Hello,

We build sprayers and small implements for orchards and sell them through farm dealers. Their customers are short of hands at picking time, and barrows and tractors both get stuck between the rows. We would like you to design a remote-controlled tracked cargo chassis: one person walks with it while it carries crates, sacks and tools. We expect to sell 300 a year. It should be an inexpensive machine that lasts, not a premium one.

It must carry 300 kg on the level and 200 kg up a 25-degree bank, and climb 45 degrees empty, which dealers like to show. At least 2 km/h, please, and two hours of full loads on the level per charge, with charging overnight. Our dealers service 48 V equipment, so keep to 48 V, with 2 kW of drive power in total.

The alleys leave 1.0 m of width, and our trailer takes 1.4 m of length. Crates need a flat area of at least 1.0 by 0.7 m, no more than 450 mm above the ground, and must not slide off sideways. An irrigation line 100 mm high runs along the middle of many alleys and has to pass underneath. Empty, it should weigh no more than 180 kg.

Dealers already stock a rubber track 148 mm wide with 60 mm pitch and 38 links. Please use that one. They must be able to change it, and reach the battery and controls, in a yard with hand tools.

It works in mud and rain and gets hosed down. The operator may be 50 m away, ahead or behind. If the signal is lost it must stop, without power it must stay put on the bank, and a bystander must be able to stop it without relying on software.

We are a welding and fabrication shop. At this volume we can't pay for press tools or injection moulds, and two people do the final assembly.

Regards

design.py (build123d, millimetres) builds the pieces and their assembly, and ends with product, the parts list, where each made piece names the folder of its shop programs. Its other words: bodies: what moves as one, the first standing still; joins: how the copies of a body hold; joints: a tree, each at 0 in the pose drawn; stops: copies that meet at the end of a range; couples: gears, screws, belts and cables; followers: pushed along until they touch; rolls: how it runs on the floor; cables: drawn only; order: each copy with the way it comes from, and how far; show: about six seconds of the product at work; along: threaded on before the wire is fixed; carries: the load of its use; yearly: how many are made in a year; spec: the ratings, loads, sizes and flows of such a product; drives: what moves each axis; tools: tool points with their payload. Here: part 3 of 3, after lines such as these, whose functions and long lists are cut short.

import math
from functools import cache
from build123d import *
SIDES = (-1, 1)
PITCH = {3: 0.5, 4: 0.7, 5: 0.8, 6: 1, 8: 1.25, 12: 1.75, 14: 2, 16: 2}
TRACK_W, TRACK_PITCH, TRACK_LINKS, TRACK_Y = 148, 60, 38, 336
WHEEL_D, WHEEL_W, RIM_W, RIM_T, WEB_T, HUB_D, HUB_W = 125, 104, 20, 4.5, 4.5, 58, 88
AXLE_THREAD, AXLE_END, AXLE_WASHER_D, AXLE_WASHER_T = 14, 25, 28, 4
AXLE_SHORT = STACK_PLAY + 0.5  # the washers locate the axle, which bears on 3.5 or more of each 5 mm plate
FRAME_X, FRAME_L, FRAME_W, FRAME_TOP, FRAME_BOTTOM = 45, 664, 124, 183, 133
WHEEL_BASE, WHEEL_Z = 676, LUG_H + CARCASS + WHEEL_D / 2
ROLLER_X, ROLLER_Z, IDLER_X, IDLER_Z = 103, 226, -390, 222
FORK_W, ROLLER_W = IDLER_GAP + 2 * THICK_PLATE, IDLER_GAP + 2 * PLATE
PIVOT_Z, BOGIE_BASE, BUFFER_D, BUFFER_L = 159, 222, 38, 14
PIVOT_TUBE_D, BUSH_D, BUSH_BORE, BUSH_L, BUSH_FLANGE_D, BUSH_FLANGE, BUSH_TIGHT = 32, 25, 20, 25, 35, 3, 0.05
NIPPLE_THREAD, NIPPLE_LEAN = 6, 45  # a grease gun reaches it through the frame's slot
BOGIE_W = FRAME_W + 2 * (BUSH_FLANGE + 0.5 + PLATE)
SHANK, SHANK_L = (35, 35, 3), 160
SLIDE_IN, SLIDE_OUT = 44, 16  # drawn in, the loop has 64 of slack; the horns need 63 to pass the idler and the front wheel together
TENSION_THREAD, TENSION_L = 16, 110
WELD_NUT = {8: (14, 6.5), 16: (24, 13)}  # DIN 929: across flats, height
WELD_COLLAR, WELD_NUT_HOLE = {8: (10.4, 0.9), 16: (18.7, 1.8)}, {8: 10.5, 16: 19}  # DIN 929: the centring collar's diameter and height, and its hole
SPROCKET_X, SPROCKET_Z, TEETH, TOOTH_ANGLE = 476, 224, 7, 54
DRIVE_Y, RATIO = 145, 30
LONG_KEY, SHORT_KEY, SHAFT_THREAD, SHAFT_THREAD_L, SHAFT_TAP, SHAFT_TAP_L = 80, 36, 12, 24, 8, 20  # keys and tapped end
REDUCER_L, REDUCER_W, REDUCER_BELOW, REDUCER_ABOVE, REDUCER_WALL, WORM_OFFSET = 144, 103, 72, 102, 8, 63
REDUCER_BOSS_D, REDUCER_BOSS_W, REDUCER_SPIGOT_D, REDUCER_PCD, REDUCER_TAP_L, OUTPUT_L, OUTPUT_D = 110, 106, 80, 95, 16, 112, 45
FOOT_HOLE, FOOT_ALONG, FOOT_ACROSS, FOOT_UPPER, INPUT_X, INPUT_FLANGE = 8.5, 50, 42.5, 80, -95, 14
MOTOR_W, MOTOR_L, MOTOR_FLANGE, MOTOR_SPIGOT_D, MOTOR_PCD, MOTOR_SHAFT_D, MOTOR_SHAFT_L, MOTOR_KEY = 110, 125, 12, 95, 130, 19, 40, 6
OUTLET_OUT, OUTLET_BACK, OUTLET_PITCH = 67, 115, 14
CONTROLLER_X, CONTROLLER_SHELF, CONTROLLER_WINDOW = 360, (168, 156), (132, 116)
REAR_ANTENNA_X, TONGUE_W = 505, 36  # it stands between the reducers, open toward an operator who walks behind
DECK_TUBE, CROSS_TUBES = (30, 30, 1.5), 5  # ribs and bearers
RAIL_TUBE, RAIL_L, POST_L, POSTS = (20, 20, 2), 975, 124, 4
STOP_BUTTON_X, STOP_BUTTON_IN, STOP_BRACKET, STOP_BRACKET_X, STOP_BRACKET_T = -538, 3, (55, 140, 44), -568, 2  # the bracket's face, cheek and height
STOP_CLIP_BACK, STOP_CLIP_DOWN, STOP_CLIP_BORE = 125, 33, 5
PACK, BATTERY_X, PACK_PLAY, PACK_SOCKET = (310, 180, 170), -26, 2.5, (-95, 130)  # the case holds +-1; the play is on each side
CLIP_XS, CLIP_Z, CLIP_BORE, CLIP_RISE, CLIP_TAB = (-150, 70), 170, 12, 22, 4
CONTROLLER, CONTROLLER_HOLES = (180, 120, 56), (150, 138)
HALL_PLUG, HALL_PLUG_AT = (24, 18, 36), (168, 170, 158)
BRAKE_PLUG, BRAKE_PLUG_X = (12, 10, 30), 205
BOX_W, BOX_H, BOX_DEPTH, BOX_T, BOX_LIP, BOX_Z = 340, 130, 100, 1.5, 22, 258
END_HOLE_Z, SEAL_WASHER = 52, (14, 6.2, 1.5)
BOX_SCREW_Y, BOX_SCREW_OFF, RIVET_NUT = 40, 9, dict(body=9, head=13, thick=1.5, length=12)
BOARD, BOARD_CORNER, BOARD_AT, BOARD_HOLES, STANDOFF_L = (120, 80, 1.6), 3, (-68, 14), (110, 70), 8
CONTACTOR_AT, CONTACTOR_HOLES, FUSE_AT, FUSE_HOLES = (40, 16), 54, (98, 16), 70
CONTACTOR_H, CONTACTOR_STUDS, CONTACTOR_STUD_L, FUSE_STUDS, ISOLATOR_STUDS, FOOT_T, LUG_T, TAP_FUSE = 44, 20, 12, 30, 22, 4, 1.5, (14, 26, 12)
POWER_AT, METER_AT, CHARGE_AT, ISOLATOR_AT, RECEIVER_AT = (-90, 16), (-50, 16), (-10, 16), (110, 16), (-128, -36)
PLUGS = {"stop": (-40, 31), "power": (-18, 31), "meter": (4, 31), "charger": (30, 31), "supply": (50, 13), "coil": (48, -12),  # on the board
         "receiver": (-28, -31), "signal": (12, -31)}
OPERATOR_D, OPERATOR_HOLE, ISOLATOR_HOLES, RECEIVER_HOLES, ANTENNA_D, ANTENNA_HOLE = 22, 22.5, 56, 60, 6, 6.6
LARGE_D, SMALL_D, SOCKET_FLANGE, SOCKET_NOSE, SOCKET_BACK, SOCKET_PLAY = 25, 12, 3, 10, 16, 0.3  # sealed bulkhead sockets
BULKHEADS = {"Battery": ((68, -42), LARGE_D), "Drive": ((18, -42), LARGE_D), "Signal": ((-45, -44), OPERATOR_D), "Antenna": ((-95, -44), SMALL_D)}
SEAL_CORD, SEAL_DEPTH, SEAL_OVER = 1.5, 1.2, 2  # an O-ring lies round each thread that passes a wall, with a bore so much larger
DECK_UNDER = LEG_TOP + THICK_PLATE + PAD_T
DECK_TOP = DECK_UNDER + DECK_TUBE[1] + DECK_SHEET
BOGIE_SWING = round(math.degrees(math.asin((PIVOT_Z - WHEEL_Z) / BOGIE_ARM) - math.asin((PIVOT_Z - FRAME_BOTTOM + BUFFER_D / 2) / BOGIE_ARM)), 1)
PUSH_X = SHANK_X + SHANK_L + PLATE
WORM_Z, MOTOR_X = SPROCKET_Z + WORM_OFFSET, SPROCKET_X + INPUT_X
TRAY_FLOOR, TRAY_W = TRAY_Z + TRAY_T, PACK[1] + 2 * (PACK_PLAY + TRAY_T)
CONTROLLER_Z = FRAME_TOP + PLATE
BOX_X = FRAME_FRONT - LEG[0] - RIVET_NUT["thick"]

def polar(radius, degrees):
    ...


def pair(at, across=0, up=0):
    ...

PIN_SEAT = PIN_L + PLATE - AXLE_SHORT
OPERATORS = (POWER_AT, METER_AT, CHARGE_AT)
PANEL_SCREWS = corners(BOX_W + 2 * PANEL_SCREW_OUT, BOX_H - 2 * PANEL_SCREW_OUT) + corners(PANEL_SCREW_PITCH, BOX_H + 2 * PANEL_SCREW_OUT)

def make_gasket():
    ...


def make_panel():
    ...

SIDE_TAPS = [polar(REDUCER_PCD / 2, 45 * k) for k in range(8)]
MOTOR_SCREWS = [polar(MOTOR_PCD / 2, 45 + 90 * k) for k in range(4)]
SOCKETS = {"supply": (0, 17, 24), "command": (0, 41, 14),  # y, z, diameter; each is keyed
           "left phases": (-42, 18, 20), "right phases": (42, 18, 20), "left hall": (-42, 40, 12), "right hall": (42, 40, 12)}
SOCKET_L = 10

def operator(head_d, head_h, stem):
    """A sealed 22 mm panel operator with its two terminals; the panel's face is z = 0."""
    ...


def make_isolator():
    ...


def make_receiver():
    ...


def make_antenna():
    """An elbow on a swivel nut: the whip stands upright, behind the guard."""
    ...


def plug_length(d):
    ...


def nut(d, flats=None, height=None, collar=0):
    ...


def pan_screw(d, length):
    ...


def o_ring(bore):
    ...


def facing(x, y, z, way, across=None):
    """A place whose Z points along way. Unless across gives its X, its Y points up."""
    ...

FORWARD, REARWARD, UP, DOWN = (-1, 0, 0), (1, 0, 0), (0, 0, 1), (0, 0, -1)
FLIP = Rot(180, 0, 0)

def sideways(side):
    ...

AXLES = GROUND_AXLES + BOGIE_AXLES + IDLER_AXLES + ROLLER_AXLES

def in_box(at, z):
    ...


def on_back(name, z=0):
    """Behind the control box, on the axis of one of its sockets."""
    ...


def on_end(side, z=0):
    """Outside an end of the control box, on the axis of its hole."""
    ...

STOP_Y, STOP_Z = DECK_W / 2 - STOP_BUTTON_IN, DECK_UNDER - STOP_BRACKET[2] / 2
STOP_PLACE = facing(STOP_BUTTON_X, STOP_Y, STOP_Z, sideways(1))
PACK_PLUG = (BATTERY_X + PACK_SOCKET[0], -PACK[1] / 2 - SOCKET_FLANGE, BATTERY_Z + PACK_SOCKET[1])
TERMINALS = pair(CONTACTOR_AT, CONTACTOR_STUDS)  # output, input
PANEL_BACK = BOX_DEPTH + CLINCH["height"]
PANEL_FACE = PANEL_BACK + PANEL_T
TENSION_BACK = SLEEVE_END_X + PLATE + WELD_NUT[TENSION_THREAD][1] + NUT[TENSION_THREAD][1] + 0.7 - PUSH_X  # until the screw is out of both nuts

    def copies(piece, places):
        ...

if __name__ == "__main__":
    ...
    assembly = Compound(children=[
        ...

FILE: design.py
        *copies(nut(OPERATOR_D, 27, 4), [*[in_box(p, PANEL_BACK) * FLIP for p in OPERATORS], on_back("Signal", -BOX_T) * FLIP,
                                         STOP_PLACE * Pos(0, 0, -STOP_BRACKET_T) * FLIP]),  # Ring nut
        *copies(nut(SMALL_D, height=6), [on_back("Antenna", -BOX_T) * FLIP, on_end(1, -BOX_T) * FLIP, on_end(-1, -BOX_T) * FLIP,
                                         facing(REAR_ANTENNA_X, 0, FRAME_TOP, DOWN)]),  # Small ring nut
        *copies(o_ring(LARGE_D + SEAL_OVER), [on_back(name, SEAL_DEPTH / 2) for name in ("Battery", "Drive")]),  # Large seal
        *copies(o_ring(OPERATOR_D + SEAL_OVER), [*[in_box(p, PANEL_FACE + SEAL_DEPTH / 2) for p in OPERATORS], on_back("Signal", SEAL_DEPTH / 2),
                                                 in_box(ISOLATOR_AT, PANEL_BACK - SEAL_DEPTH / 2)]),  # Operator seal
        *copies(o_ring(SMALL_D + SEAL_OVER), [on_back("Antenna", SEAL_DEPTH / 2), on_end(1, SEAL_DEPTH / 2), on_end(-1, SEAL_DEPTH / 2)]),  # Small seal
        in_box(RECEIVER_AT, PANEL_BACK - SEAL_DEPTH / 2) * o_ring(ANTENNA_D + SEAL_OVER),  # Antenna seal-1
        in_box((0, 0), BOX_DEPTH) * make_gasket(),  # Gasket-1
        in_box((0, 0), PANEL_BACK) * make_panel(),  # Panel-1
        *copies(pan_screw(4, 6), [in_box(p, PANEL_FACE) for p in PANEL_SCREWS]),  # Panel screw
        in_box(POWER_AT, PANEL_FACE) * operator(22, 4, 0),  # Power button-1
        in_box(METER_AT, PANEL_FACE) * operator(28, 8, 0),  # Voltmeter-1
        in_box(CHARGE_AT, PANEL_FACE) * operator(25, 10, 0),  # Charge socket-1
        in_box(ISOLATOR_AT, PANEL_BACK) * make_isolator(),  # Isolator-1
        in_box(RECEIVER_AT, PANEL_BACK) * make_receiver(),  # Receiver-1
        in_box(RECEIVER_AT, PANEL_FACE) * make_antenna(),  # Antenna-1
    ])


# ---------------------------------------------------------------- product

GREEN, BLACK, RED, ZINC = "#5f8f66 paint", "#1c1d1f paint", "#dc202a paint", "zinc steel"
STEEL = "mild steel S235"


def made(folder, finish, material=STEEL, **more):
    return {"folder": folder, "material": material, "finish": finish, **more}


def unit(name, finish, material, grams, **more):
    return {"bought": name, "finish": finish, "material": material, "grams": grams, **more}


def thread(d, start, end, male=False, pitch=None):
    return {"male": male, "d": d, "pitch": pitch or PITCH[d], "from": list(start), "to": list(end)}


def axle_threads(width):
    shoulder = width / 2 - AXLE_SHORT
    return [thread(AXLE_THREAD, (0, 0, s * shoulder), (0, 0, s * (shoulder + AXLE_END)), True) for s in SIDES]


RING_PITCH = {LARGE_D: 1.5, OPERATOR_D: 1, SMALL_D: 1.5}


def ring_thread(d, start, end, male=True):
    return thread(d, (0, 0, start), (0, 0, end), male, RING_PITCH[d])


def connector(name, kind, d, grams):
    """A sealed socket in the control box's wall, and its plug."""
    nose = ring_thread(d, SOCKET_FLANGE, SOCKET_FLANGE + SOCKET_NOSE)
    return {f"{name} socket": unit(f"IP67 bulkhead socket M{d}, {kind}", "black plastic", "PA6", grams, threads=[ring_thread(d, 0, -SOCKET_BACK), nose]),
            f"{name} plug": unit(f"IP67 cable plug M{d}, {kind}", "black plastic", "PA6", grams, threads=[ring_thread(d, 0, SOCKET_NOSE + 1, False)])}


def seal(bore):
    return {"bought": f"ORING {bore}x{SEAL_CORD}"}


REDUCER = "worm gearbox reducer NMRV063 30:1, hollow output 25"
MOTOR = "brushless motor 110 frame 48 V 1000 W 3000 rpm with Hall sensors, winding thermistor and 48 V spring-applied brake of 4 N m"
OPERATOR_THREAD = [ring_thread(OPERATOR_D, 0, -16)]

pieces = {
    "Track frame": made("track_frame", BLACK), "Bulkhead": made("bulkhead", BLACK), "Pivot tube": made("pivot_tube", BLACK),
    "Roller lug": made("roller_lug", BLACK), "Sleeve foot": made("sleeve_foot", BLACK), "Sleeve": made("sleeve", BLACK),
    "Sleeve end": made("sleeve_end", BLACK), "Cross member": made("cross_member", BLACK), "Reducer shelf": made("reducer_shelf", BLACK),
    "Shelf rib": made("shelf_rib", BLACK, "structural steel S355"), "End plate": made("end_plate", BLACK), "Upright": made("upright", "#85828a steel"),
    "Front leg": made("front_leg", BLACK), "Leg cap": made("leg_cap", "#85828a steel"), "Battery tray": made("battery_tray", BLACK),
    "Guard arm": made("guard_arm", BLACK), "Guard bar": made("guard_bar", BLACK), "Stop bracket": made("stop_bracket", GREEN),
    "Battery stop": made("battery_stop", BLACK), "Controller shelf": made("controller_shelf", BLACK),
    "Deck sheet": made("deck_sheet", GREEN), "Side tube": made("side_tube", GREEN), "Cross tube": made("cross_tube", GREEN),
    "Bearer": made("bearer", GREEN), "Deck pad": made("deck_pad", GREEN), "Post": made("post", GREEN), "Rail": made("rail", GREEN),
    "Pivot bush": made("pivot_bush", "bronze", "phosphor bronze"), "Bogie plate": made("bogie_plate", BLACK),
    "Pivot pin": made("pivot_pin", BLACK, "structural steel S355", threads=[thread(AXLE_THREAD, (0, 0, PIN_SEAT), (0, 0, PIN_SEAT + AXLE_END), True)]),
    "Fork": made("fork", BLACK), "Shank": made("shank", BLACK), "Push plate": made("push_plate", BLACK),
    "Ground wheel": made("ground_wheel", BLACK, "cast iron"), "Road wheel": made("ground_wheel", RED, "cast iron"),
    "Idler": made("idler", BLACK, "cast iron"), "Carrier roller": made("idler", BLACK, "cast iron"),
    "Wheel axle": made("wheel_axle", ZINC, "steel C45", threads=axle_threads(FRAME_W)),
    "Bogie axle": made("bogie_axle", ZINC, "steel C45", threads=axle_threads(BOGIE_W)),
    "Idler axle": made("idler_axle", ZINC, "steel C45", threads=axle_threads(FORK_W)),
    "Roller axle": made("roller_axle", ZINC, "steel C45", threads=axle_threads(ROLLER_W)),
    "Wheel sleeve": made("wheel_sleeve", ZINC), "Idler sleeve": made("idler_sleeve", ZINC),
    "Wheel spacer": made("wheel_spacer", ZINC), "Bogie spacer": made("bogie_spacer", ZINC),
    "Drive shaft": made("drive_shaft", "blackened steel", "steel C45"), "Bearing carrier": made("bearing_carrier", "#b9bcc0 paint", "cast iron"),
    "Shaft spacer": made("shaft_spacer", ZINC), "Shaft washer": made("shaft_washer", ZINC), "Sprocket washer": made("sprocket_washer", ZINC),
    "Sprocket": made("sprocket", "#3a3636 paint", "cast steel"),
    "Battery bar": made("battery_bar", BLACK), "Battery pad": made("battery_pad", "black rubber", "rubber EPDM"),
    "Control box": made("control_box", BLACK, "steel DC01"), "Panel": made("panel", BLACK, "steel DC01"),
    "Box end": made("box_end", BLACK, "steel DC01"), "Box flange": made("box_flange", BLACK, "steel DC01"),
    "Gasket": made("gasket", "black foam", "foam"), "Control board": made("control_board", "green", "FR4"),

    "Track": unit("rubber track 148 x 60 x 38 with steel cords and core bars", "#3c3c3e rubber", "rubber", 7000),
    "Reducer housing": unit(REDUCER, "aluminium", "aluminium", 2700, threads=[
        *[thread(8, (x, s * REDUCER_BOSS_W / 2, z), (x, s * (REDUCER_BOSS_W / 2 - REDUCER_TAP_L), z)) for s in SIDES for x, z in SIDE_TAPS],
        *[thread(8, (INPUT_X, y, WORM_OFFSET + z), (INPUT_X + INPUT_FLANGE, y, WORM_OFFSET + z)) for y, z in MOTOR_SCREWS]]),
    "Worm wheel": unit(REDUCER, "bronze", "bronze", 1850), "Worm": unit(REDUCER, "steel", "steel", 680),
    "Worm cap": unit(REDUCER, "#1d3a55 rubber", "rubber NBR", 30), "Output bearing": unit(REDUCER, "steel", "steel", 245),

    "Output seal": unit(REDUCER, "black rubber", "rubber NBR", 25), "Input bearing": unit(REDUCER, "steel", "steel", 155),
    "Thrust bearing": unit(REDUCER, "steel", "steel", 235),
    "Motor case": unit(MOTOR, "aluminium", "aluminium", 1250), "Motor stator": unit(MOTOR, "copper", "steel", 2000),
    "Motor rotor": unit(MOTOR, "steel", "steel", 1450), "Motor brake": unit(MOTOR, "blackened steel", "steel", 900),
    "Fan cover": unit(MOTOR, "black plastic", "PP", 100),
    "Battery pack": unit("lithium iron phosphate battery 48 V 40 Ah, IP65, with protection board for 100 A, thermistors, and a fused 10 A charging input that blocks back-feed",
                         "#2a2d31 plastic", "ABS", 18500, threads=[
        thread(LARGE_D, (PACK_SOCKET[0], PACK_PLUG[1], PACK_SOCKET[1]), (PACK_SOCKET[0], PACK_PLUG[1] - SOCKET_NOSE, PACK_SOCKET[1]), True, RING_PITCH[LARGE_D])]),
    "Motor controller": unit("two-channel brushless motor controller 48 V, 2 x 50 A peak, with motor temperature inputs", "aluminium", "aluminium", 1300),
    "Contactor": unit("DC contactor 100 A, coil 48 V 4 W", "black plastic", "PA6", 190, threads=[
        thread(8, (*p, CONTACTOR_H), (*p, CONTACTOR_H + CONTACTOR_STUD_L), True) for p in pair((0, 0), CONTACTOR_STUDS)]),
    "Main fuse": unit("MIDI fuse 70 V 80 A in its holder", "black plastic", "PA6", 50),
    "Tap fuse": unit("blade fuse 58 V 2 A, breaking 1000 A, in a holder with an M8 lug", "black plastic", "PA6", 10),
    "Isolator": unit("battery isolator switch 48 V 100 A, IP66", "#c0281e plastic", "PA6", 110),
    "Stop button": unit("emergency stop switch 22 mm, normally closed, 60 V 3 A, sealed front and back to IP67", "#d8202a plastic", "PA6", 45, threads=OPERATOR_THREAD),
    "Power button": unit("latching push-button switch 22 mm, 60 V 3 A, IP66", "#129a62 plastic", "PA6", 25, threads=OPERATOR_THREAD),
    "Voltmeter": unit("panel voltmeter 22 mm, 6 to 100 V, IP66", "#0f6a3c plastic", "PC", 20, threads=OPERATOR_THREAD),
    "Charge socket": unit("charging socket 22 mm with sealing cap, 2 poles and a drive-inhibit pole, 60 V 15 A", "black plastic", "PA6", 25, threads=OPERATOR_THREAD),
    **connector("Battery", "keyed, 2 poles of 100 A and 2 of 15 A", LARGE_D, 60), **connector("Drive", "keyed, 2 poles of 100 A", LARGE_D, 55),
    **connector("Signal", "keyed, 8 poles", OPERATOR_D, 20), **connector("Stop", "keyed, 2 poles", SMALL_D, 8), **connector("Antenna", "coaxial", SMALL_D, 10),
    "Breather": unit("membrane vent plug M12, IP67", "black plastic", "PA6", 3, threads=[ring_thread(SMALL_D, 0, -SOCKET_BACK)]),
    "Ring nut": unit("ring nut M22 x 1", ZINC, "brass", 6, threads=[ring_thread(OPERATOR_D, 0, 4, False)]),
    "Large ring nut": unit("ring nut M25 x 1.5", ZINC, "brass", 9, threads=[ring_thread(LARGE_D, 0, 4, False)]),
    "Receiver": unit("radio receiver 2.4 GHz with two antenna inputs, 6 channels, 5 V, with failsafe", "black plastic", "ABS", 20,
                     threads=[thread(ANTENNA_D, (0, 0, 0), (0, 0, 9), True, 0.75)]),
    "Antenna": unit("elbow antenna 2.4 GHz, SMA", "black plastic", "TPE", 10, threads=[thread(ANTENNA_D, (0, 0, 0), (0, 0, 8), pitch=0.75)]),
    "Rear antenna": unit("stud-mounted rubber antenna 2.4 GHz with its lead, IP67", "black plastic", "TPE", 30, threads=[ring_thread(SMALL_D, 0, -14)]),
    "Cable clip": unit("nylon P-clip 12 mm", "black plastic", "PA6", 2), "Stop clip": unit("nylon P-clip 5 mm", "black plastic", "PA6", 1),
    "Hall plug": unit("keyed inline plug and socket, 6 poles", "white plastic", "PA6", 12),
    "Brake plug": unit("keyed inline plug and socket, 2 poles, IP67", "black plastic", "PA6", 5),

    # The bearings are the sealed kind, 2RS; screws in tapped holes go in with thread locker
    "Wheel bearing inner": {"bought": "BEARING 6204"}, "Wheel bearing outer": {"bought": "BEARING 6204"},
    "Carrier bearing inner": {"bought": "BEARING 6205"}, "Carrier bearing outer": {"bought": "BEARING 6205"},
    "Wheel circlip": unit("circlip DIN 472 47 x 1.75", "blackened steel", "spring steel", 7, flexible=True),
    "Carrier circlip": unit("circlip DIN 472 52 x 2", "blackened steel", "spring steel", 9, flexible=True),
    "Reducer key": unit("parallel key DIN 6885 A 8 x 7 x 80", "steel", "steel", 34),
    "Sprocket key": unit("parallel key DIN 6885 A 8 x 7 x 36", "steel", "steel", 15),
    "Slotted nut": unit("slotted nut DIN 935 M12", ZINC, "steel", 17, threads=[thread(SHAFT_THREAD, (0, 0, 0), (0, 0, 15))]),
    "Cross pin": unit("spring pin ISO 8752 3 x 22", "steel", "spring steel", 1),
    "Rivet nut": unit("blind rivet nut M6, flat head", ZINC, "steel", 4, threads=[thread(6, (0, 0, 0), (0, 0, -RIVET_NUT["length"]))]),
    "Tension weld nut": unit("weld nut DIN 929 M16", BLACK, STEEL, 29, threads=[thread(16, (0, 0, -WELD_COLLAR[16][1]), (0, 0, WELD_NUT[16][1]))]),
    "Stop weld nut": unit("weld nut DIN 929 M8", BLACK, STEEL, 6, threads=[thread(8, (0, 0, -WELD_COLLAR[8][1]), (0, 0, WELD_NUT[8][1]))]),
    "Tension screw": {"bought": "ISO4017 M16x110", "finish": "blackened steel"}, "Lock nut": {"bought": "ISO4032 M16", "finish": "blackened steel"},
    **dict.fromkeys(("Axle washer", "Pivot washer"), unit("thick washer M14, 15 x 28 x 4", ZINC, "steel", 14)),
    "Axle nut": {"bought": "ISO4035 M14", "finish": ZINC}, "Dome nut": {"bought": "DIN1587 M14", "finish": ZINC}, "Pivot nut": {"bought": "ISO7040 M14"},
    "Grease nipple": unit("grease nipple DIN 71412 A M6 x 1", ZINC, "steel", 3, threads=[thread(NIPPLE_THREAD, (0, 0, 0), (0, 0, -5), True)]),
    "Large seal": seal(LARGE_D + SEAL_OVER), "Operator seal": seal(OPERATOR_D + SEAL_OVER),
    "Small seal": seal(SMALL_D + SEAL_OVER), "Antenna seal": seal(ANTENNA_D + SEAL_OVER),
    "Sealing washer": unit("bonded washer M6, stainless with an EPDM face", "steel", "stainless steel 304", 1),
    "Deck dowel": {"bought": "ISO2338 8x16"}, "Deck washer": {"bought": "ISO7089 M8"},
    "Deck screw": {"bought": "ISO4762 M8x20"}, "Stop screw": {"bought": "ISO4762 M8x12"}, "Shaft screw": {"bought": "ISO4762 M8x20"},
    "Motor screw": {"bought": "ISO4762 M8x25"}, "Carrier screw": {"bought": "ISO4762 M8x25"},
    "Reducer bolt": {"bought": "ISO4762 M8x25", "finish": "blackened steel"}, "Reducer washer": {"bought": "ISO7089 M8", "finish": ZINC},
    "Reducer nut": {"bought": "ISO7040 M8", "finish": "blackened steel"}, "Battery stud": {"bought": "ROD M6x220"}, "Stud nut": {"bought": "ISO4032 M6"},
    "Stud washer": {"bought": "ISO7089 M6"}, "Stud lock nut": {"bought": "ISO7040 M6"},
    "Clip stud": {"bought": "STUD M4x12"}, "Clip nut": {"bought": "ISO10511 M4"}, "Panel screw": {"bought": "ISO7045 M4x6"},
    "Controller screw": {"bought": "ISO4762 M5x8"}, "Box screw": {"bought": "ISO4762 M6x16"},
    "Standoff": unit("blind self-clinching standoff M3 x 8", ZINC, "steel", 0.5, threads=[thread(3, (0, 0, STANDOFF_L), (0, 0, 2))]),
    "Clinch nut": {"bought": "CLINCH M4"}, "Board screw": {"bought": "ISO7045 M3x6"}, "Box stud": {"bought": "STUD M4x12"}, "Box nut": {"bought": "ISO10511 M4"},
    "Terminal nut": {"bought": "ISO4032 M8"}, "Small ring nut": {"bought": "ISO4035 M12x1.5"},
}


def named(piece, *numbers):
    return [f"{piece}-{k}" for k in numbers]


def every(piece, count):
    return named(piece, *range(1, count + 1))


def two(piece, k):
    """The k-th pair of copies: first the one toward -y, then the one toward +y."""
    return named(piece, 2 * k - 1, 2 * k)


def put(names, way, travel):
    return {"put": [names] if isinstance(names, str) else names, "from": list(way), "travel": travel}


def from_both_sides(names, travel):
    return [put(name, sideways(end), travel) for name, end in zip(names, SIDES)]


def group(name, first, *steps):
    return {"group": name, "steps": [{"put": [first] if isinstance(first, str) else first}, *steps]}


def hinge(name, on, at, axis=(0, 1, 0), **more):
    return {"name": name, "type": "hinge", "on": on, "moves": name, "at": list(at), "axis": list(axis), **more}


bodies, joins, joints, couples, followers, stops, drives = {"chassis": []}, [], [], [], [], [], []
HAND = {-1: "left", 1: "right"}
NUMBER = {-1: 1, 1: 2}


def weld(piece, *others):
    joins.extend([piece, other, "weld"] for other in others)  # MIG


# Chassis weldment
order, chassis_steps = [], []
for side, k in NUMBER.items():
    frame, bulkheads, lugs, feet, sleeve = f"Track frame-{k}", two("Bulkhead", k), two("Roller lug", k), two("Sleeve foot", k), f"Sleeve-{k}"
    ribs, shelf, end_plate = two("Shelf rib", k), f"Reducer shelf-{k}", f"End plate-{k}"
    weld(frame, *bulkheads, *lugs, *feet, f"Pivot tube-{k}", *every("Cross member", 2))
    weld(sleeve, *feet, f"Sleeve end-{k}", f"Stop weld nut-{k}")
    weld(f"Sleeve end-{k}", f"Tension weld nut-{k}")
    weld("Cross member-2", shelf, *ribs)
    weld(shelf, *ribs, end_plate)
    weld(end_plate, *ribs, f"Upright-{k}")
    weld(f"Upright-{k}", f"Leg cap-{k}")
    weld(f"Front leg-{k}", f"Leg cap-{k + 2}", f"Guard arm-{k}", "Cross member-1")
    order += [
        group(f"{HAND[side]} sleeve", sleeve, put(f"Sleeve end-{k}", REARWARD, 10), put(f"Tension weld nut-{k}", REARWARD, 10),
              put(f"Stop weld nut-{k}", UP, 10), *from_both_sides(feet, 10)),
        group(f"{HAND[side]} frame", frame, put(bulkheads, DOWN, 60), put(f"Pivot tube-{k}", sideways(side), FRAME_W + 5),
              put(lugs, UP, 10), put(f"@{HAND[side]} sleeve", UP, 10))]
    chassis_steps += [put(shelf, REARWARD, 10), *from_both_sides(ribs, 10), put(end_plate, REARWARD, 10), put(f"Upright-{k}", REARWARD, 10),
                      put(f"Front leg-{k}", FORWARD, 10), put(named("Leg cap", k, k + 2), UP, 10), put(f"Guard arm-{k}", FORWARD, 10)]
weld("Battery tray-1", *every("Cross member", 2), *every("Battery stop", 2))
weld("Controller shelf-1", "Cross member-2")
weld("Guard bar-1", *every("Guard arm", 2))
joins += [["Deck dowel-1", "Leg cap-1", "press"], ["Deck dowel-2", "Leg cap-4", "press"]]
order += [{"put": ["Battery tray-1"]}, put(every("Battery stop", 2), UP, 45), put("Cross member-1", FORWARD, 10), put("Cross member-2", REARWARD, 10),
          *from_both_sides(["@left frame", "@right frame"], 10), *chassis_steps, put("Controller shelf-1", UP, 10), put("Guard bar-1", FORWARD, 10),
          put(every("Deck dowel", 2), UP, 12)]

# Wheels: name, wheel, axle, sleeve, spacers, what carries the axle
WHEELS = [(f"{HAND[s]} {end} wheel", f"Ground wheel-{k}", f"Wheel axle-{k}", f"Wheel sleeve-{k}", two("Wheel spacer", k), "chassis")
          for k, (s, end) in enumerate(((s, end) for s in SIDES for end in ("front", "rear")), 1)]
WHEELS += [(f"{HAND[s]} {end} road wheel", f"Road wheel-{k}", f"Bogie axle-{k}", f"Wheel sleeve-{k + 4}", two("Bogie spacer", k), f"{HAND[s]} bogie")
           for k, (s, end) in enumerate(((s, end) for s in SIDES for end in ("front", "rear")), 1)]
WHEELS += [(f"{HAND[s]} idler", f"Idler-{k}", f"Idler axle-{k}", f"Idler sleeve-{k}", two("Wheel spacer", k + 4), f"{HAND[s]} slide") for s, k in NUMBER.items()]
WHEELS += [(f"{HAND[s]} roller", f"Carrier roller-{k}", f"Roller axle-{k}", f"Idler sleeve-{k + 2}", two("Wheel spacer", k + 6), "chassis") for s, k in NUMBER.items()]

# Bogies and tensioners
for side, k in NUMBER.items():
    hand, y = HAND[side], side * TRACK_Y
    (inner_plate, outer_plate), pin, bushes = two("Bogie plate", k)[::side], f"Pivot pin-{k}", two("Pivot bush", k)
    pivot_end = [inner_plate, f"Pivot washer-{k}", f"Pivot nut-{k}"]
    fork, shank, push, tension = f"Fork-{k}", f"Shank-{k}", f"Push plate-{k}", f"Tension screw-{k}"
    bodies.update({f"{hand} bogie": [outer_plate, pin, *pivot_end], f"{hand} slide": [fork, shank, push], f"{hand} tension screw": [tension]})
    weld(shank, fork, push)
    joins += [[bush, f"Pivot tube-{k}", "press"] for bush in bushes]
    weld(pin, outer_plate)
    order += [*from_both_sides(bushes, BUSH_L + 5),
              put(f"Grease nipple-{k}", (polar(1, 90 + NIPPLE_LEAN)[0], 0, polar(1, 90 + NIPPLE_LEAN)[1]), 15),
              group(f"{hand} pivot", outer_plate, put(pin, sideways(-side), 10)), put(f"@{hand} pivot", sideways(side), PIN_SEAT + AXLE_END + 5),
              *[put(name, sideways(-side), AXLE_END + 10) for name in pivot_end]]
    order += [group(f"{hand} fork", shank, put(fork, FORWARD, 10), put(push, REARWARD, 10)), put(f"@{hand} fork", FORWARD, SHANK_L),
              put(f"Stop screw-{k}", UP, 15), group(f"{hand} adjuster", tension, put(f"Lock nut-{k}", FORWARD, TENSION_L)),
              put(f"@{hand} adjuster", REARWARD, TENSION_BACK)]
    turns = 360 / PITCH[TENSION_THREAD]
    joints += [
        hinge(f"{hand} bogie", "chassis", (FRAME_X, y, PIVOT_Z), range=[-BOGIE_SWING, BOGIE_SWING], holds_by="load"),
        {"name": f"{hand} slide", "type": "slide", "on": "chassis", "moves": f"{hand} slide", "at": [IDLER_X, y, IDLER_Z], "axis": FORWARD, "range": [-SLIDE_IN, SLIDE_OUT]},
        {"name": f"{hand} tension screw", "type": "screw", "on": "chassis", "moves": f"{hand} tension screw", "at": [PUSH_X, y, IDLER_Z], "axis": FORWARD,
         "pitch": PITCH[TENSION_THREAD], "range": [-TENSION_BACK * turns, SLIDE_OUT * turns], "comes_out": True,
         "holds_by": [f"Lock nut-{k}", tension]}]
    followers.append({"joint": f"{hand} slide", "between": [push, tension], "toward": -1})  # the track's tension presses it, not a spring
    stops += [{"joint": f"{hand} bogie", "at": BOGIE_SWING, "between": [f"Bogie spacer-{4 * k - 3}", f"Track frame-{k}"]},
              {"joint": f"{hand} bogie", "at": -BOGIE_SWING, "between": [f"Bogie spacer-{4 * k - 1}", f"Track frame-{k}"]},
              {"joint": f"{hand} slide", "at": -SLIDE_IN, "between": [shank, f"Stop screw-{k}"]},
              {"joint": f"{hand} slide", "at": SLIDE_OUT, "between": [shank, f"Stop screw-{k}"]}]

for k, ((name, wheel, pin, sleeve, spacers, carrier), (x, z, side, width, _)) in enumerate(zip(WHEELS, AXLES), 1):
    inner, outer, clips = two("Wheel bearing inner", k), two("Wheel bearing outer", k), two("Wheel circlip", k)
    washers, nuts, domes = two("Axle washer", k), two("Axle nut", k), two("Dome nut", k)
    track = f"Track-{NUMBER[side]}"
    bodies[name] = [wheel, *outer, *clips]
    bodies[carrier] += [pin, sleeve, *spacers, *inner, *washers, *nuts, *domes]
    joints.append(hinge(name, carrier, (x, side * TRACK_Y, z)))
    couples.append({"follows": name, "drive": f"{HAND[side]} sprocket", "between": [wheel, f"Sprocket-{NUMBER[side]}"], "belt": track})
    joins += [[ring_, wheel, "press"] for ring_ in outer] + [[clip, wheel, "snap"] for clip in clips]
    way = DOWN if z == WHEEL_Z else FORWARD if x == IDLER_X else UP
    order += [group(name, wheel, *from_both_sides(clips, 25), put([inner[0], outer[0]], sideways(-1), 20), put(sleeve, sideways(1), HUB_W),
                    put([inner[1], outer[1]], sideways(1), 20), *from_both_sides(spacers, 15)),
              put(f"@{name}", way, 120), put(pin, sideways(side), width + AXLE_END + 5),
              *from_both_sides(washers, AXLE_END), *from_both_sides(nuts, AXLE_END), *from_both_sides(domes, 20)]

# Drives
for side, k in NUMBER.items():
    hand, out, inward = HAND[side], sideways(side), sideways(-side)
    one = lambda *names: [f"{name}-{k}" for name in names]
    housing, shaft, carrier, sprocket = one("Reducer housing", "Drive shaft", "Bearing carrier", "Sprocket")
    clips, key_way = two("Carrier circlip", k), (polar(1, TOOTH_ANGLE)[0], 0, polar(1, TOOTH_ANGLE)[1])
    bodies[f"{hand} sprocket"] = one("Sprocket", "Drive shaft", "Worm wheel", "Reducer key", "Sprocket key", "Shaft washer", "Shaft screw", "Shaft spacer",
                                     "Carrier bearing inner", "Sprocket washer", "Slotted nut", "Cross pin")
    bodies[f"{hand} rotor"] = one("Motor rotor", "Worm")
    joints += [hinge(f"{hand} sprocket", "chassis", (SPROCKET_X, side * TRACK_Y, SPROCKET_Z), (0, -1, 0)),
               hinge(f"{hand} rotor", "chassis", (MOTOR_X, side * DRIVE_Y, WORM_Z), REARWARD)]
    couples.append({"follows": f"{hand} rotor", "drive": f"{hand} sprocket", "ratio": RATIO, "between": one("Worm", "Worm wheel"), "unit": True})
    drives.append({"joint": f"{hand} sprocket", "by": one("Motor stator", "Motor rotor"), "rated": 69, "peak": 135, "speed": 600, "brake": True})
    joins += [[f"Carrier bearing inner-{k}", shaft, "press"], [f"Cross pin-{k}", shaft, "press"], *[[clip, carrier, "snap"] for clip in clips],
              *[[key_, shaft, "press"] for key_ in one("Reducer key", "Sprocket key")]]
    order += [
        group(f"{hand} shaft", shaft, put(f"Reducer key-{k}", key_way, 10)),
        group(f"{hand} carrier", carrier, put(clips[0], out, 40), put(one("Carrier bearing inner", "Carrier bearing outer"), out, 30), put(clips[1], out, 15)),
        group(f"{hand} drive", one("Reducer housing", "Worm wheel", "Worm", "Worm cap", "Input bearing", "Thrust bearing") + two("Output bearing", k) + two("Output seal", k),
              put(f"@{hand} shaft", out, OUTPUT_L + 5), put(f"Shaft washer-{k}", inward, 10), put(f"Shaft screw-{k}", inward, 25),
              put(f"@{hand} carrier", out, 190), put(named("Carrier screw", *range(4 * k - 3, 4 * k + 1)), out, 30),
              put(f"Shaft spacer-{k}", out, 90), put(f"Sprocket key-{k}", key_way, 10), put(sprocket, out, 80), put(f"Sprocket washer-{k}", out, 30),
              put(f"Slotted nut-{k}", out, 25), put(f"Cross pin-{k}", key_way, 30),
              put(one("Motor case", "Motor stator", "Motor rotor", "Motor brake", "Fan cover"), FORWARD, MOTOR_SHAFT_L + 5),
              put(named("Motor screw", *range(4 * k - 3, 4 * k + 1)), FORWARD, 30)),
        {"put": [f"@{hand} drive"], "path": [[-26, 0, 0], [0, 0, 220]]},  # lowered ahead of the leg's cap and slid back under it
        put(two("Reducer washer", k), DOWN, 25), *from_both_sides(two("Reducer nut", k), 70), put(two("Reducer bolt", k), DOWN, 30),
        put(two("Reducer washer", k + 2), REARWARD, 10), *from_both_sides(two("Reducer nut", k + 2), 70), put(two("Reducer bolt", k + 2), REARWARD, 30)]

# Controls and battery
weld("Control box-1", *every("Box end", 2), "Box flange-1")  # TIG, unbroken and watertight
weld("Box flange-1", *every("Box end", 2))
joins += [[pad, carrier, "glue"] for pad, carrier in zip(every("Battery pad", 6), ["Battery tray-1"] * 4 + ["Battery bar-1"] * 2)]  # self-adhesive
joins += [["Gasket-1", "Box flange-1", "glue"]]  # self-adhesive
joins += [[name, "Box flange-1", "press"] for name in every("Clinch nut", 8)]  # self-clinching, outside the gasket
# Self-clinching studs and blind standoffs close their holes; their flush heads are left off
joins += [[name, "Control box-1", "press"] for name in every("Box stud", 4) + every("Standoff", 4)]
joins += [[name, "Panel-1", "press"] for name in named("Box stud", 5, 6, 7, 8)]
joins += [[name, "Battery tray-1", "press"] for name in every("Clip stud", 4)] + [["Clip stud-5", "Stop bracket-1", "press"]]
joins += [[name, f"Front leg-{k}", "crimp"] for name, k in zip(every("Rivet nut", 4), (2, 2, 1, 1))]  # set like blind rivets

# What passes a wall: the part, its O-ring, its nut, and the side that it comes from
BOX_FITTINGS = [("Battery socket-1", "Large seal-1", "Large ring nut-1", REARWARD), ("Drive socket-1", "Large seal-2", "Large ring nut-2", REARWARD),
                ("Signal socket-1", "Operator seal-4", "Ring nut-4", REARWARD), ("Antenna socket-1", "Small seal-1", "Small ring nut-1", REARWARD),
                ("Stop socket-1", "Small seal-2", "Small ring nut-2", sideways(1)), ("Breather-1", "Small seal-3", "Small ring nut-3", sideways(-1))]
PANEL_FITTINGS = [("Power button-1", "Operator seal-1", "Ring nut-1", FORWARD), ("Voltmeter-1", "Operator seal-2", "Ring nut-2", FORWARD),
                  ("Charge socket-1", "Operator seal-3", "Ring nut-3", FORWARD), ("Isolator-1", "Operator seal-5", two("Box nut", 3), REARWARD),
                  ("Receiver-1", "Antenna seal-1", two("Box nut", 4), REARWARD)]


def opposite(way):
    return [-v for v in way]


def fitted(fittings):
    return [step for part, _, nuts, way in fittings
            for step in (put(f"@{part} with seal", way, 40), put(nuts, opposite(way) if isinstance(nuts, str) else way, 40))]


order += [
    *from_both_sides([two("Clip stud", 2), two("Clip stud", 1)], 15), *from_both_sides([two("Cable clip", 1), two("Cable clip", 2)], 15),
    *from_both_sides([two("Clip nut", 1), two("Clip nut", 2)], 10), put("Motor controller-1", UP, 170), put(every("Controller screw", 4), UP, 12),
    put("Rear antenna-1", UP, 20), put("Small ring nut-4", DOWN, 15),
    *[group(f"{part} with seal", part, put(ring_, opposite(way), 40)) for part, ring_, _, way in BOX_FITTINGS + PANEL_FITTINGS],
    group("control box", "Control box-1", *from_both_sides(every("Box end", 2)[::-1], 10), put("Box flange-1", FORWARD, 10),
          put(every("Clinch nut", 8), FORWARD, 5), put(every("Box stud", 4) + every("Standoff", 4), REARWARD, 15), put("Gasket-1", FORWARD, 10), *fitted(BOX_FITTINGS),
          put(["Control board-1", "Contactor-1", "Main fuse-1"], FORWARD, BOX_DEPTH), put(every("Board screw", 4) + every("Box nut", 4), FORWARD, 12),
          put(every("Tap fuse", 2), FORWARD, 15), put(every("Terminal nut", 2), FORWARD, 15)),
    put(every("Rivet nut", 4), FORWARD, 15), put("@control box", FORWARD, 140), put(every("Sealing washer", 4), FORWARD, 20), put(every("Box screw", 4), FORWARD, 20),
    group("panel", "Panel-1", put(named("Box stud", 5, 6, 7, 8), FORWARD, 15), *fitted(PANEL_FITTINGS), put("Antenna-1", FORWARD, 12)),
    put("@panel", FORWARD, 50), put(every("Panel screw", 8), FORWARD, 12),
    group("front stud", "Battery stud-1", put("Stud nut-1", DOWN, 20)), group("rear stud", "Battery stud-2", put("Stud nut-2", DOWN, 20)),
    put("@front stud", UP, 15), put("@rear stud", UP, 15), put(every("Stud lock nut", 2), DOWN, 12),
    put(every("Battery pad", 4), UP, 50), put("Battery pack-1", UP, 210),
    group("bar", "Battery bar-1", put(named("Battery pad", 5, 6), DOWN, 10)), put("@bar", UP, 40), put(every("Stud washer", 2), UP, 15), put(named("Stud lock nut", 3, 4), UP, 15),
    put(["Battery plug-1", "Drive plug-1", "Signal plug-1", "Antenna plug-1"], REARWARD, 15), put("Battery plug-2", sideways(-1), 15),
    put(every("Hall plug", 2), DOWN, 30), put(every("Brake plug", 2), UP, 30),
    # Each track is endless: with the idler drawn in it is hooked over the sprocket and the rear wheel, and its front is slid on from the side
    *[{"put": [track], "in_place": "wound"} for track in every("Track", 2)]]

# Deck weldment: lowered onto its dowels and screwed on last, with the machine on its tracks
deck_steps = []
for k in range(1, CROSS_TUBES):
    bearers = named("Bearer", k, k + CROSS_TUBES - 1)
    weld(f"Cross tube-{k}", *bearers)
    weld(f"Cross tube-{k + 1}", *bearers)
    deck_steps += [put(bearers, REARWARD, 10), put(f"Cross tube-{k + 1}", REARWARD, 10)]
for side, k in NUMBER.items():
    posts = named("Post", *range(POSTS * (k - 1) + 1, POSTS * k + 1))
    weld(f"Side tube-{k}", *every("Cross tube", CROSS_TUBES), *posts)
    weld(f"Deck pad-{k}", f"Bearer-{k * (CROSS_TUBES - 1)}", f"Cross tube-{CROSS_TUBES}")  # with the arc on the thick pad
    weld(f"Deck pad-{k + 2}", f"Bearer-{(k - 1) * (CROSS_TUBES - 1) + 1}", "Cross tube-2")
    weld(f"Rail-{k}", *posts)
    weld("Deck sheet-1", f"Side tube-{k}")  # stitched
weld("Stop bracket-1", "Side tube-2", "Cross tube-1")
weld("Deck sheet-1", *every("Cross tube", CROSS_TUBES), *every("Bearer", 2 * CROSS_TUBES - 2))
order += [group("deck", "Cross tube-1", *deck_steps, *from_both_sides(every("Side tube", 2), 10), put(every("Deck pad", 4), DOWN, 10),
                put("Stop bracket-1", DOWN, 10), put(every("Post", 2 * POSTS), UP, 10), put("Deck sheet-1", UP, POST_L + 5), put(every("Rail", 2), UP, 10),
                put("Clip stud-5", FORWARD, 15), put("Stop button-1", sideways(1), 40), put("Ring nut-5", sideways(-1), 40),
                put("Stop clip-1", REARWARD, 15), put("Clip nut-5", REARWARD, 10)),
          put("@deck", UP, 50), put(every("Deck washer", 4), DOWN, 25), put(every("Deck screw", 4), DOWN, 25), put("Stop plug-1", sideways(1), 15)]

# Harness
RED_LEAD, BLACK_LEAD, ORANGE_LEAD = "#c0281e rubber", "black rubber", "#f0602a rubber"
POWER_LEAD, THIN_LEAD, BRAKE_LEAD, SIGNAL_LEAD, PHASE_LEAD = 5.8, 3, 4, 4.5, 10
BOARD_TOP, OPERATOR_END, RECEIVER_END = STANDOFF_L + BOARD[2], PANEL_FACE - 35, PANEL_BACK - 15
ISOLATOR_LUG, CONTACTOR_LUG, FUSE_LUG = PANEL_BACK - 29, BOX_T + CONTACTOR_H + 10, BOX_T + 23


def cable(d, finish, *stations):
    return {"d": d, "finish": finish, "through": [["chassis", [round(v, 1) for v in at], list(way)] for at, way in stations]}


def boxed(at, z, right=0, up=0):
    return BOX_X - z, -at[0] - right, BOX_Z + at[1] + up


def plug(name):
    return boxed(BOARD_AT, BOARD_TOP, *PLUGS[name])


def arch(start, end, top):
    """Inside the box: out toward the panel, over, and back."""
    across = Vector(0, end[1] - start[1], end[2] - start[2])
    turn = min(across.length / 2, min(start[0], end[0]) - (BOX_X - top))
    stations = [(start, FORWARD), ((BOX_X - top + turn, *start[1:]), FORWARD),
                ((BOX_X - top, (start[1] + end[1]) / 2, (start[2] + end[2]) / 2), tuple(round(v, 2) for v in across.normalized())),
                ((BOX_X - top + turn, *end[1:]), REARWARD), (end, REARWARD)]
    return [station for k, station in enumerate(stations) if k in (0, 2, 4) or abs(station[0][0] - stations[k - 1 if k == 1 else 4][0][0]) > 2]


def laid(*stations):
    """Inside the box: each station is a place, its height over the back, and a way (right, up, out)."""
    return [(boxed(at, z), (-out, -right, up)) for at, z, (right, up, out) in stations]


def pole(name, right=0, up=0):
    """On the inner end of a socket in the box's back."""
    (x, y), _ = BULKHEADS[name]
    return x + right, y + up


def tail(name, across=0, up=0):
    """From a socket's pin behind the box, out through its plug."""
    at, d = BULKHEADS[name]
    return [(boxed(at, -SOCKET_FLANGE - out, -across, up), REARWARD) for out in (SOCKET_NOSE, plug_length(d))]


def service_loop(start, end, swing, z, last=FORWARD):
    """From the back of the box to its panel by a loop that swings (right, up), so that the panel can be drawn out."""
    out = Vector(0, -swing[0], swing[1])
    side = Vector(0, out.Z, -out.Y).normalized()
    side *= -1 if side.dot(Vector(end) - Vector(start)) < 0 else 1
    middle = Vector(BOX_X - z, (start[1] + end[1]) / 2, (start[2] + end[2]) / 2)
    way = lambda v: tuple(round(c, 2) for c in v.normalized())
    return [(start, FORWARD), (tuple(middle + out / 2 - side * out.length / 2.4 + Vector(8, 0, 0)), way(out)), (tuple(middle + out), way(side)),
            (tuple(middle + out / 2 + side * out.length / 2.4), way(-out)), (end, last)]


def along_tray(side, out, up):
    y, z = side * (TRAY_W / 2 + CLIP_BORE / 2 + 1.5 + out), CLIP_Z + CLIP_RISE + up
    return [((x, y, z), REARWARD) for x in (BATTERY_X - PACK[0] / 2, *CLIP_XS, BATTERY_X + PACK[0] / 2 - 5)]


def socket(name, across=0):
    y, z, _ = SOCKETS[name]
    return (CONTROLLER_X - CONTROLLER[0] / 2 - SOCKET_L, y + across, CONTROLLER_Z + z), REARWARD


def outlet(side, up):
    return MOTOR_X - OUTLET_BACK, side * (DRIVE_Y + OUTLET_OUT), WORM_Z + up * OUTLET_PITCH


def tap(terminal):
    return boxed(TERMINALS[terminal], BOX_T + CONTACTOR_H + TAP_FUSE[2], up=TAP_FUSE[1] + 5)


# Inside the control box
OUTPUT, INPUT = [(x, y - 3) for x, y in TERMINALS]
FUSE_IN, FUSE_OUT = pair(FUSE_AT, up=FUSE_STUDS)
SWITCHED, FED = pair((ISOLATOR_AT[0], ISOLATOR_AT[1] - 3), ISOLATOR_STUDS)
cables = [
    cable(POWER_LEAD, RED_LEAD, *arch(boxed(pole("Battery", 6), SOCKET_BACK), boxed(FUSE_IN, FUSE_LUG + 3), 54)),
    cable(POWER_LEAD, RED_LEAD, *laid(((FUSE_OUT[0] + 3, FUSE_OUT[1]), FUSE_LUG, (1, 0, 0)), ((150, 12), 34, (0.4, -1, 0.2)), ((158, -28), 50, (0, -1, 0.3)),
                                      ((140, -50), 62, (-1, 0, 0.3)), ((FED[0], -26), 72, (0, 1, 0.1)), (FED, ISOLATOR_LUG, (0, 1, 0)))),
    cable(POWER_LEAD, RED_LEAD, *laid((SWITCHED, ISOLATOR_LUG, (0, -1, 0)), ((SWITCHED[0], -26), 76, (0, -1, 0.1)), ((75, -50), 78, (-1, 0, 0)),
                                      ((INPUT[0], -26), 68, (0, 1, -0.4)), (INPUT, CONTACTOR_LUG, (0, 1, 0)))),
    cable(POWER_LEAD, RED_LEAD, *laid((OUTPUT, CONTACTOR_LUG, (0, -1, 0)), ((20, -26), 50, (-0.3, -1, -0.5)), (pole("Drive", -6), SOCKET_BACK, (0, 0, -1)))),
    cable(POWER_LEAD, BLACK_LEAD, *arch(boxed(pole("Battery", -6), SOCKET_BACK), boxed(pole("Drive", 6), SOCKET_BACK), 36)),
    cable(THIN_LEAD, RED_LEAD, *arch(plug("supply"), tap(1), 78)),
    cable(THIN_LEAD, BLACK_LEAD, (plug("supply"), FORWARD), *laid(((-12, 12), 44, (0.5, -1, 0)), ((20, -14), 38, (1, -0.4, 0)), ((50, -27), 36, (1, -0.6, -0.3)),
                                                                 (pole("Battery", -6, 5), SOCKET_BACK, (0, 0, -1)))),
    cable(THIN_LEAD, RED_LEAD, (plug("coil"), FORWARD), *laid(((-4, 22), 46, (0.5, 0.7, 0.8)), ((16, 44), 74, (1, 0.4, 0.2))), (tap(0), REARWARD)),  # precharge
    cable(THIN_LEAD, BLACK_LEAD, (plug("coil"), FORWARD), (boxed(BOARD_AT, 22, *PLUGS["coil"]), FORWARD), (boxed(CONTACTOR_AT, 38, -20), (0, -1, 0))),
    cable(SIGNAL_LEAD, BLACK_LEAD, *arch(plug("signal"), boxed(pole("Signal"), SOCKET_BACK), 34)),
    cable(THIN_LEAD, BLACK_LEAD, (plug("stop"), FORWARD), *laid(((-125, 20), 50, (-0.6, -0.8, 0.2)), ((SOCKET_BACK - BOX_W / 2, 0), END_HOLE_Z, (-1, 0, 0)))),
    cable(SIGNAL_LEAD, RED_LEAD, *laid((pole("Battery", 0, -7), SOCKET_BACK, (0, 0, 1)), ((45, -54), 56, (-1, 0, 0.3)), ((-5, -52), 56, (-1, 0.3, -0.2)),
                                       ((-22, -18), 46, (0.1, 1, -0.1)), ((CHARGE_AT[0] - 5, CHARGE_AT[1]), OPERATOR_END, (0, 0, 1)))),  # charging
    cable(THIN_LEAD, BLACK_LEAD, *service_loop(plug("receiver"), boxed(RECEIVER_AT, RECEIVER_END, 12), (0, 55), 64)),
    cable(THIN_LEAD, BLACK_LEAD, *service_loop(boxed(pole("Antenna"), SOCKET_BACK), boxed(RECEIVER_AT, RECEIVER_END, -12), (0, 55), 72)),
    *[cable(THIN_LEAD, BLACK_LEAD, *service_loop(plug(name), boxed(at, OPERATOR_END, 5), (0, -65), z))
      for name, at, z in zip(("power", "meter", "charger"), OPERATORS, (42, 48, 36))]]

# From the control box to the battery, the controller, the stop button and the rear antenna
for d, finish, across, up in ((POWER_LEAD, RED_LEAD, 0, 3.2), (POWER_LEAD, BLACK_LEAD, 0, -3.2), (SIGNAL_LEAD, RED_LEAD, -5.5, 0)):
    cables.append(cable(d, finish, *tail("Battery", across, up), ((-240, across - 92, 240 + up), (0.6, -0.6, 0.5)), ((-185, across - 160, 272 + up), (1, -0.6, 0.2)),
                        ((PACK_PLUG[0] - 28, across - 168, PACK_PLUG[2] + up), (1, 0.25, 0)),
                        *[((PACK_PLUG[0] - across, PACK_PLUG[1] - out, PACK_PLUG[2] + up), sideways(1)) for out in (plug_length(LARGE_D), SOCKET_NOSE)]))
for finish, e in ((RED_LEAD, 1), (BLACK_LEAD, -1)):
    cables.append(cable(POWER_LEAD, finish, *tail("Drive", 0, 3 * e), ((-232, -58, 204 + 3 * e), (0.5, -1, -0.3)), *along_tray(-1, 0, 3 * e),
                        ((172, -55, 200 + 3 * e), (0.5, 1, 0.1)), ((215, -5 * e, 205), (1, 0.1, 0)), socket("supply", -5 * e)))
STOP_CLIP_AT = (STOP_BRACKET_X + STOP_BRACKET_T + STOP_CLIP_BORE / 2 + 1.5, STOP_Y - STOP_CLIP_BACK, DECK_UNDER - STOP_CLIP_DOWN + CLIP_RISE)
cables += [
    cable(SIGNAL_LEAD, BLACK_LEAD, *tail("Signal", 0, -4), ((-228, 78, 198), (1, 1, -0.3)), *along_tray(1, 0, -3.2), ((175, 50, 212), (0.6, -1, 0.4)), socket("command")),
    cable(SIGNAL_LEAD, BLACK_LEAD, ((STOP_BUTTON_X, STOP_Y - 35, STOP_Z), sideways(-1)), ((STOP_CLIP_AT[0], STOP_CLIP_AT[1] + 15, STOP_CLIP_AT[2]), sideways(-1)),
          ((STOP_CLIP_AT[0], STOP_CLIP_AT[1] - 10, STOP_CLIP_AT[2]), sideways(-1)), ((-510, 228, 336), (1, -0.2, -0.2)), ((-420, 228, 290), (1, 0.1, -0.7)),
          ((-385, 226, 263), (1, -0.4, -0.5)), *[((BOX_X - END_HOLE_Z, BOX_W / 2 + SOCKET_FLANGE + out, BOX_Z), sideways(-1)) for out in (plug_length(SMALL_D), SOCKET_NOSE)]),
    cable(THIN_LEAD, BLACK_LEAD, *tail("Antenna"), *along_tray(1, 0, 4.2), ((170, 78, 245), (1, -0.3, 0.6)), ((290, 70, 240), (1, 0, -0.2)), ((440, 68, 215), (1, -0.1, -0.3)),
          ((472, 35, 165), (0.5, -0.7, -0.9)), ((495, 8, 148), (0.8, -0.7, 0)), ((REAR_ANTENNA_X, 0, CONTROLLER_Z - 14), UP))]

# To each motor; the left brake's lead crosses over behind the battery
BRAKE_WAYS = {-1: [((158, 55, 245), (0.1, -1, 0.8)), ((160, -60, 285), (0, -1, 0.1)), ((158, -180, 300), (0, -1, 0))], 1: [((152, 150, 245), (0.1, 0.7, 0.7))]}
for s in SIDES:
    hand, brake = HAND[s], outlet(s, 1)[1:]
    x, y, z = HALL_PLUG_AT
    cables += [
        cable(PHASE_LEAD, ORANGE_LEAD, (outlet(s, 0), FORWARD), ((226, s * 222, 245), (-0.1, 0, -1)), ((224, s * 216, 182), (0, -s * 0.3, -1)),
              ((218, s * 168, 142), (-0.1, -s, 0)), ((208, s * 120, 176), (-0.1, -s, 0.9)), ((214, s * 70, 205), (0.5, -s, 0)), socket(f"{hand} phases")),
        cable(SIGNAL_LEAD, ORANGE_LEAD, (outlet(s, -1), FORWARD), ((205, s * 224, 235), (-0.6, 0, -1)), ((x + 6, s * (y + 48), z + 22), (-0.3, -s * 0.4, -1)),
              *[((x, s * (y + out), z), (0, -s, 0)) for out in (22, 12)]),
        cable(SIGNAL_LEAD, ORANGE_LEAD, *[((x, s * (y - out), z), (0, -s, 0)) for out in (12, 22)], ((x + 8, s * 118, 192), (0.3, -s * 0.6, 1)),
              ((210, s * 62, 224), (1, -s, 0.2)), socket(f"{hand} hall")),
        cable(BRAKE_LEAD, BLACK_LEAD, *tail("Signal", 3 * s, 2), ((-228 - 2 * s, 78 + 2 * s, 204), (1, 1, -0.3)), *along_tray(1, 2.8 * s, 1.4), *BRAKE_WAYS[s],
              *[((BRAKE_PLUG_X - back, *brake), REARWARD) for back in (18, 9)]),
        cable(BRAKE_LEAD, BLACK_LEAD, ((BRAKE_PLUG_X + 9, *brake), REARWARD), (outlet(s, 1), REARWARD))]


def drive(left, right, seconds):
    return {"move": {"left sprocket": 360 * left, "right sprocket": 360 * right, "roll": TEETH * TRACK_PITCH * (left + right) / 2}, "seconds": seconds}

product = {
    "name": "Remote-controlled tracked cargo chassis",
    "yearly": 300,
    "pieces": pieces,
    "bodies": bodies,
    "joins": joins,
    "joints": joints,
    "stops": stops,
    "couples": couples,
    "followers": followers,
    # Rails
    #   48 V traction, 2 x 26 A rated, 2 x 50 A peak: battery, 80 A fuse, isolator, contactor, motor controller; 10 mm2 leads.
    #     The battery's 1.9 kWh haul 300 kg on the level for 2 to 3 hours.
    #   48 V control, 0.6 A: 2 A tap fuse on the contactor's input stud, control board, power button; it feeds the voltmeter and the 5 V converter.
    #   48 V stop rail, 0.55 A: the control rail through the stop button; it alone feeds the contactor's coil, the precharge and both brakes.
    #   5 V, 0.1 A: converter on the control board; it feeds the microcontroller and the receiver.
    #   Charging, 10 A for 4 hours: socket, 2 x 1.5 mm2, the battery's own fused input, which leaves the socket's pins dead.
    # Loads and inputs
    #   Each motor: one channel of the controller, by a 3 x 4 mm2 phase cable; its Hall sensors and thermistor by a 6-core cable with an inline plug.
    #   Each brake, 0.25 A: a MOSFET on the control board, by the signal socket and its brake cable with an inline plug. Contactor coil: a MOSFET, by the coil cable.
    #   Precharge: a MOSFET and a resistor on the board, by their own lead to a 2 A tap fuse on the contactor's output stud.
    #   Stop button: by its cable and the stop socket; unplugged, it stops the machine. Charger's plug: its third pole, on an input that inhibits the drives.
    #   Receiver: two pulse inputs of the control board; it listens on the front and the rear antenna.
    #   Controller: its serial port, by the signal socket and the command cable. The fans sit on the motor shafts.
    "cables": cables,
    "drives": drives,
    "tools": [{"on": "Deck sheet-1", "at": [0, 0, DECK_TOP], "payload_kg": 300}],
    "carries": [{"on": ["Deck sheet-1"], "newtons": 3000}],
    "rolls": {"along": FORWARD, "wheels": []},
    "order": order,
    "show": [drive(2, 2, 2.2), drive(3, 1, 1.2), drive(2, 2, 1.2), drive(0, 0, 2.2)],
    "spec": {"size": [1185, None, 527], "volts": 48, "watts": 2000,  # at the two motor shafts
             "loads": [{"joint": each["joint"], "newton_metres": each["peak"]} for each in drives],
             "grams": 145000},
}
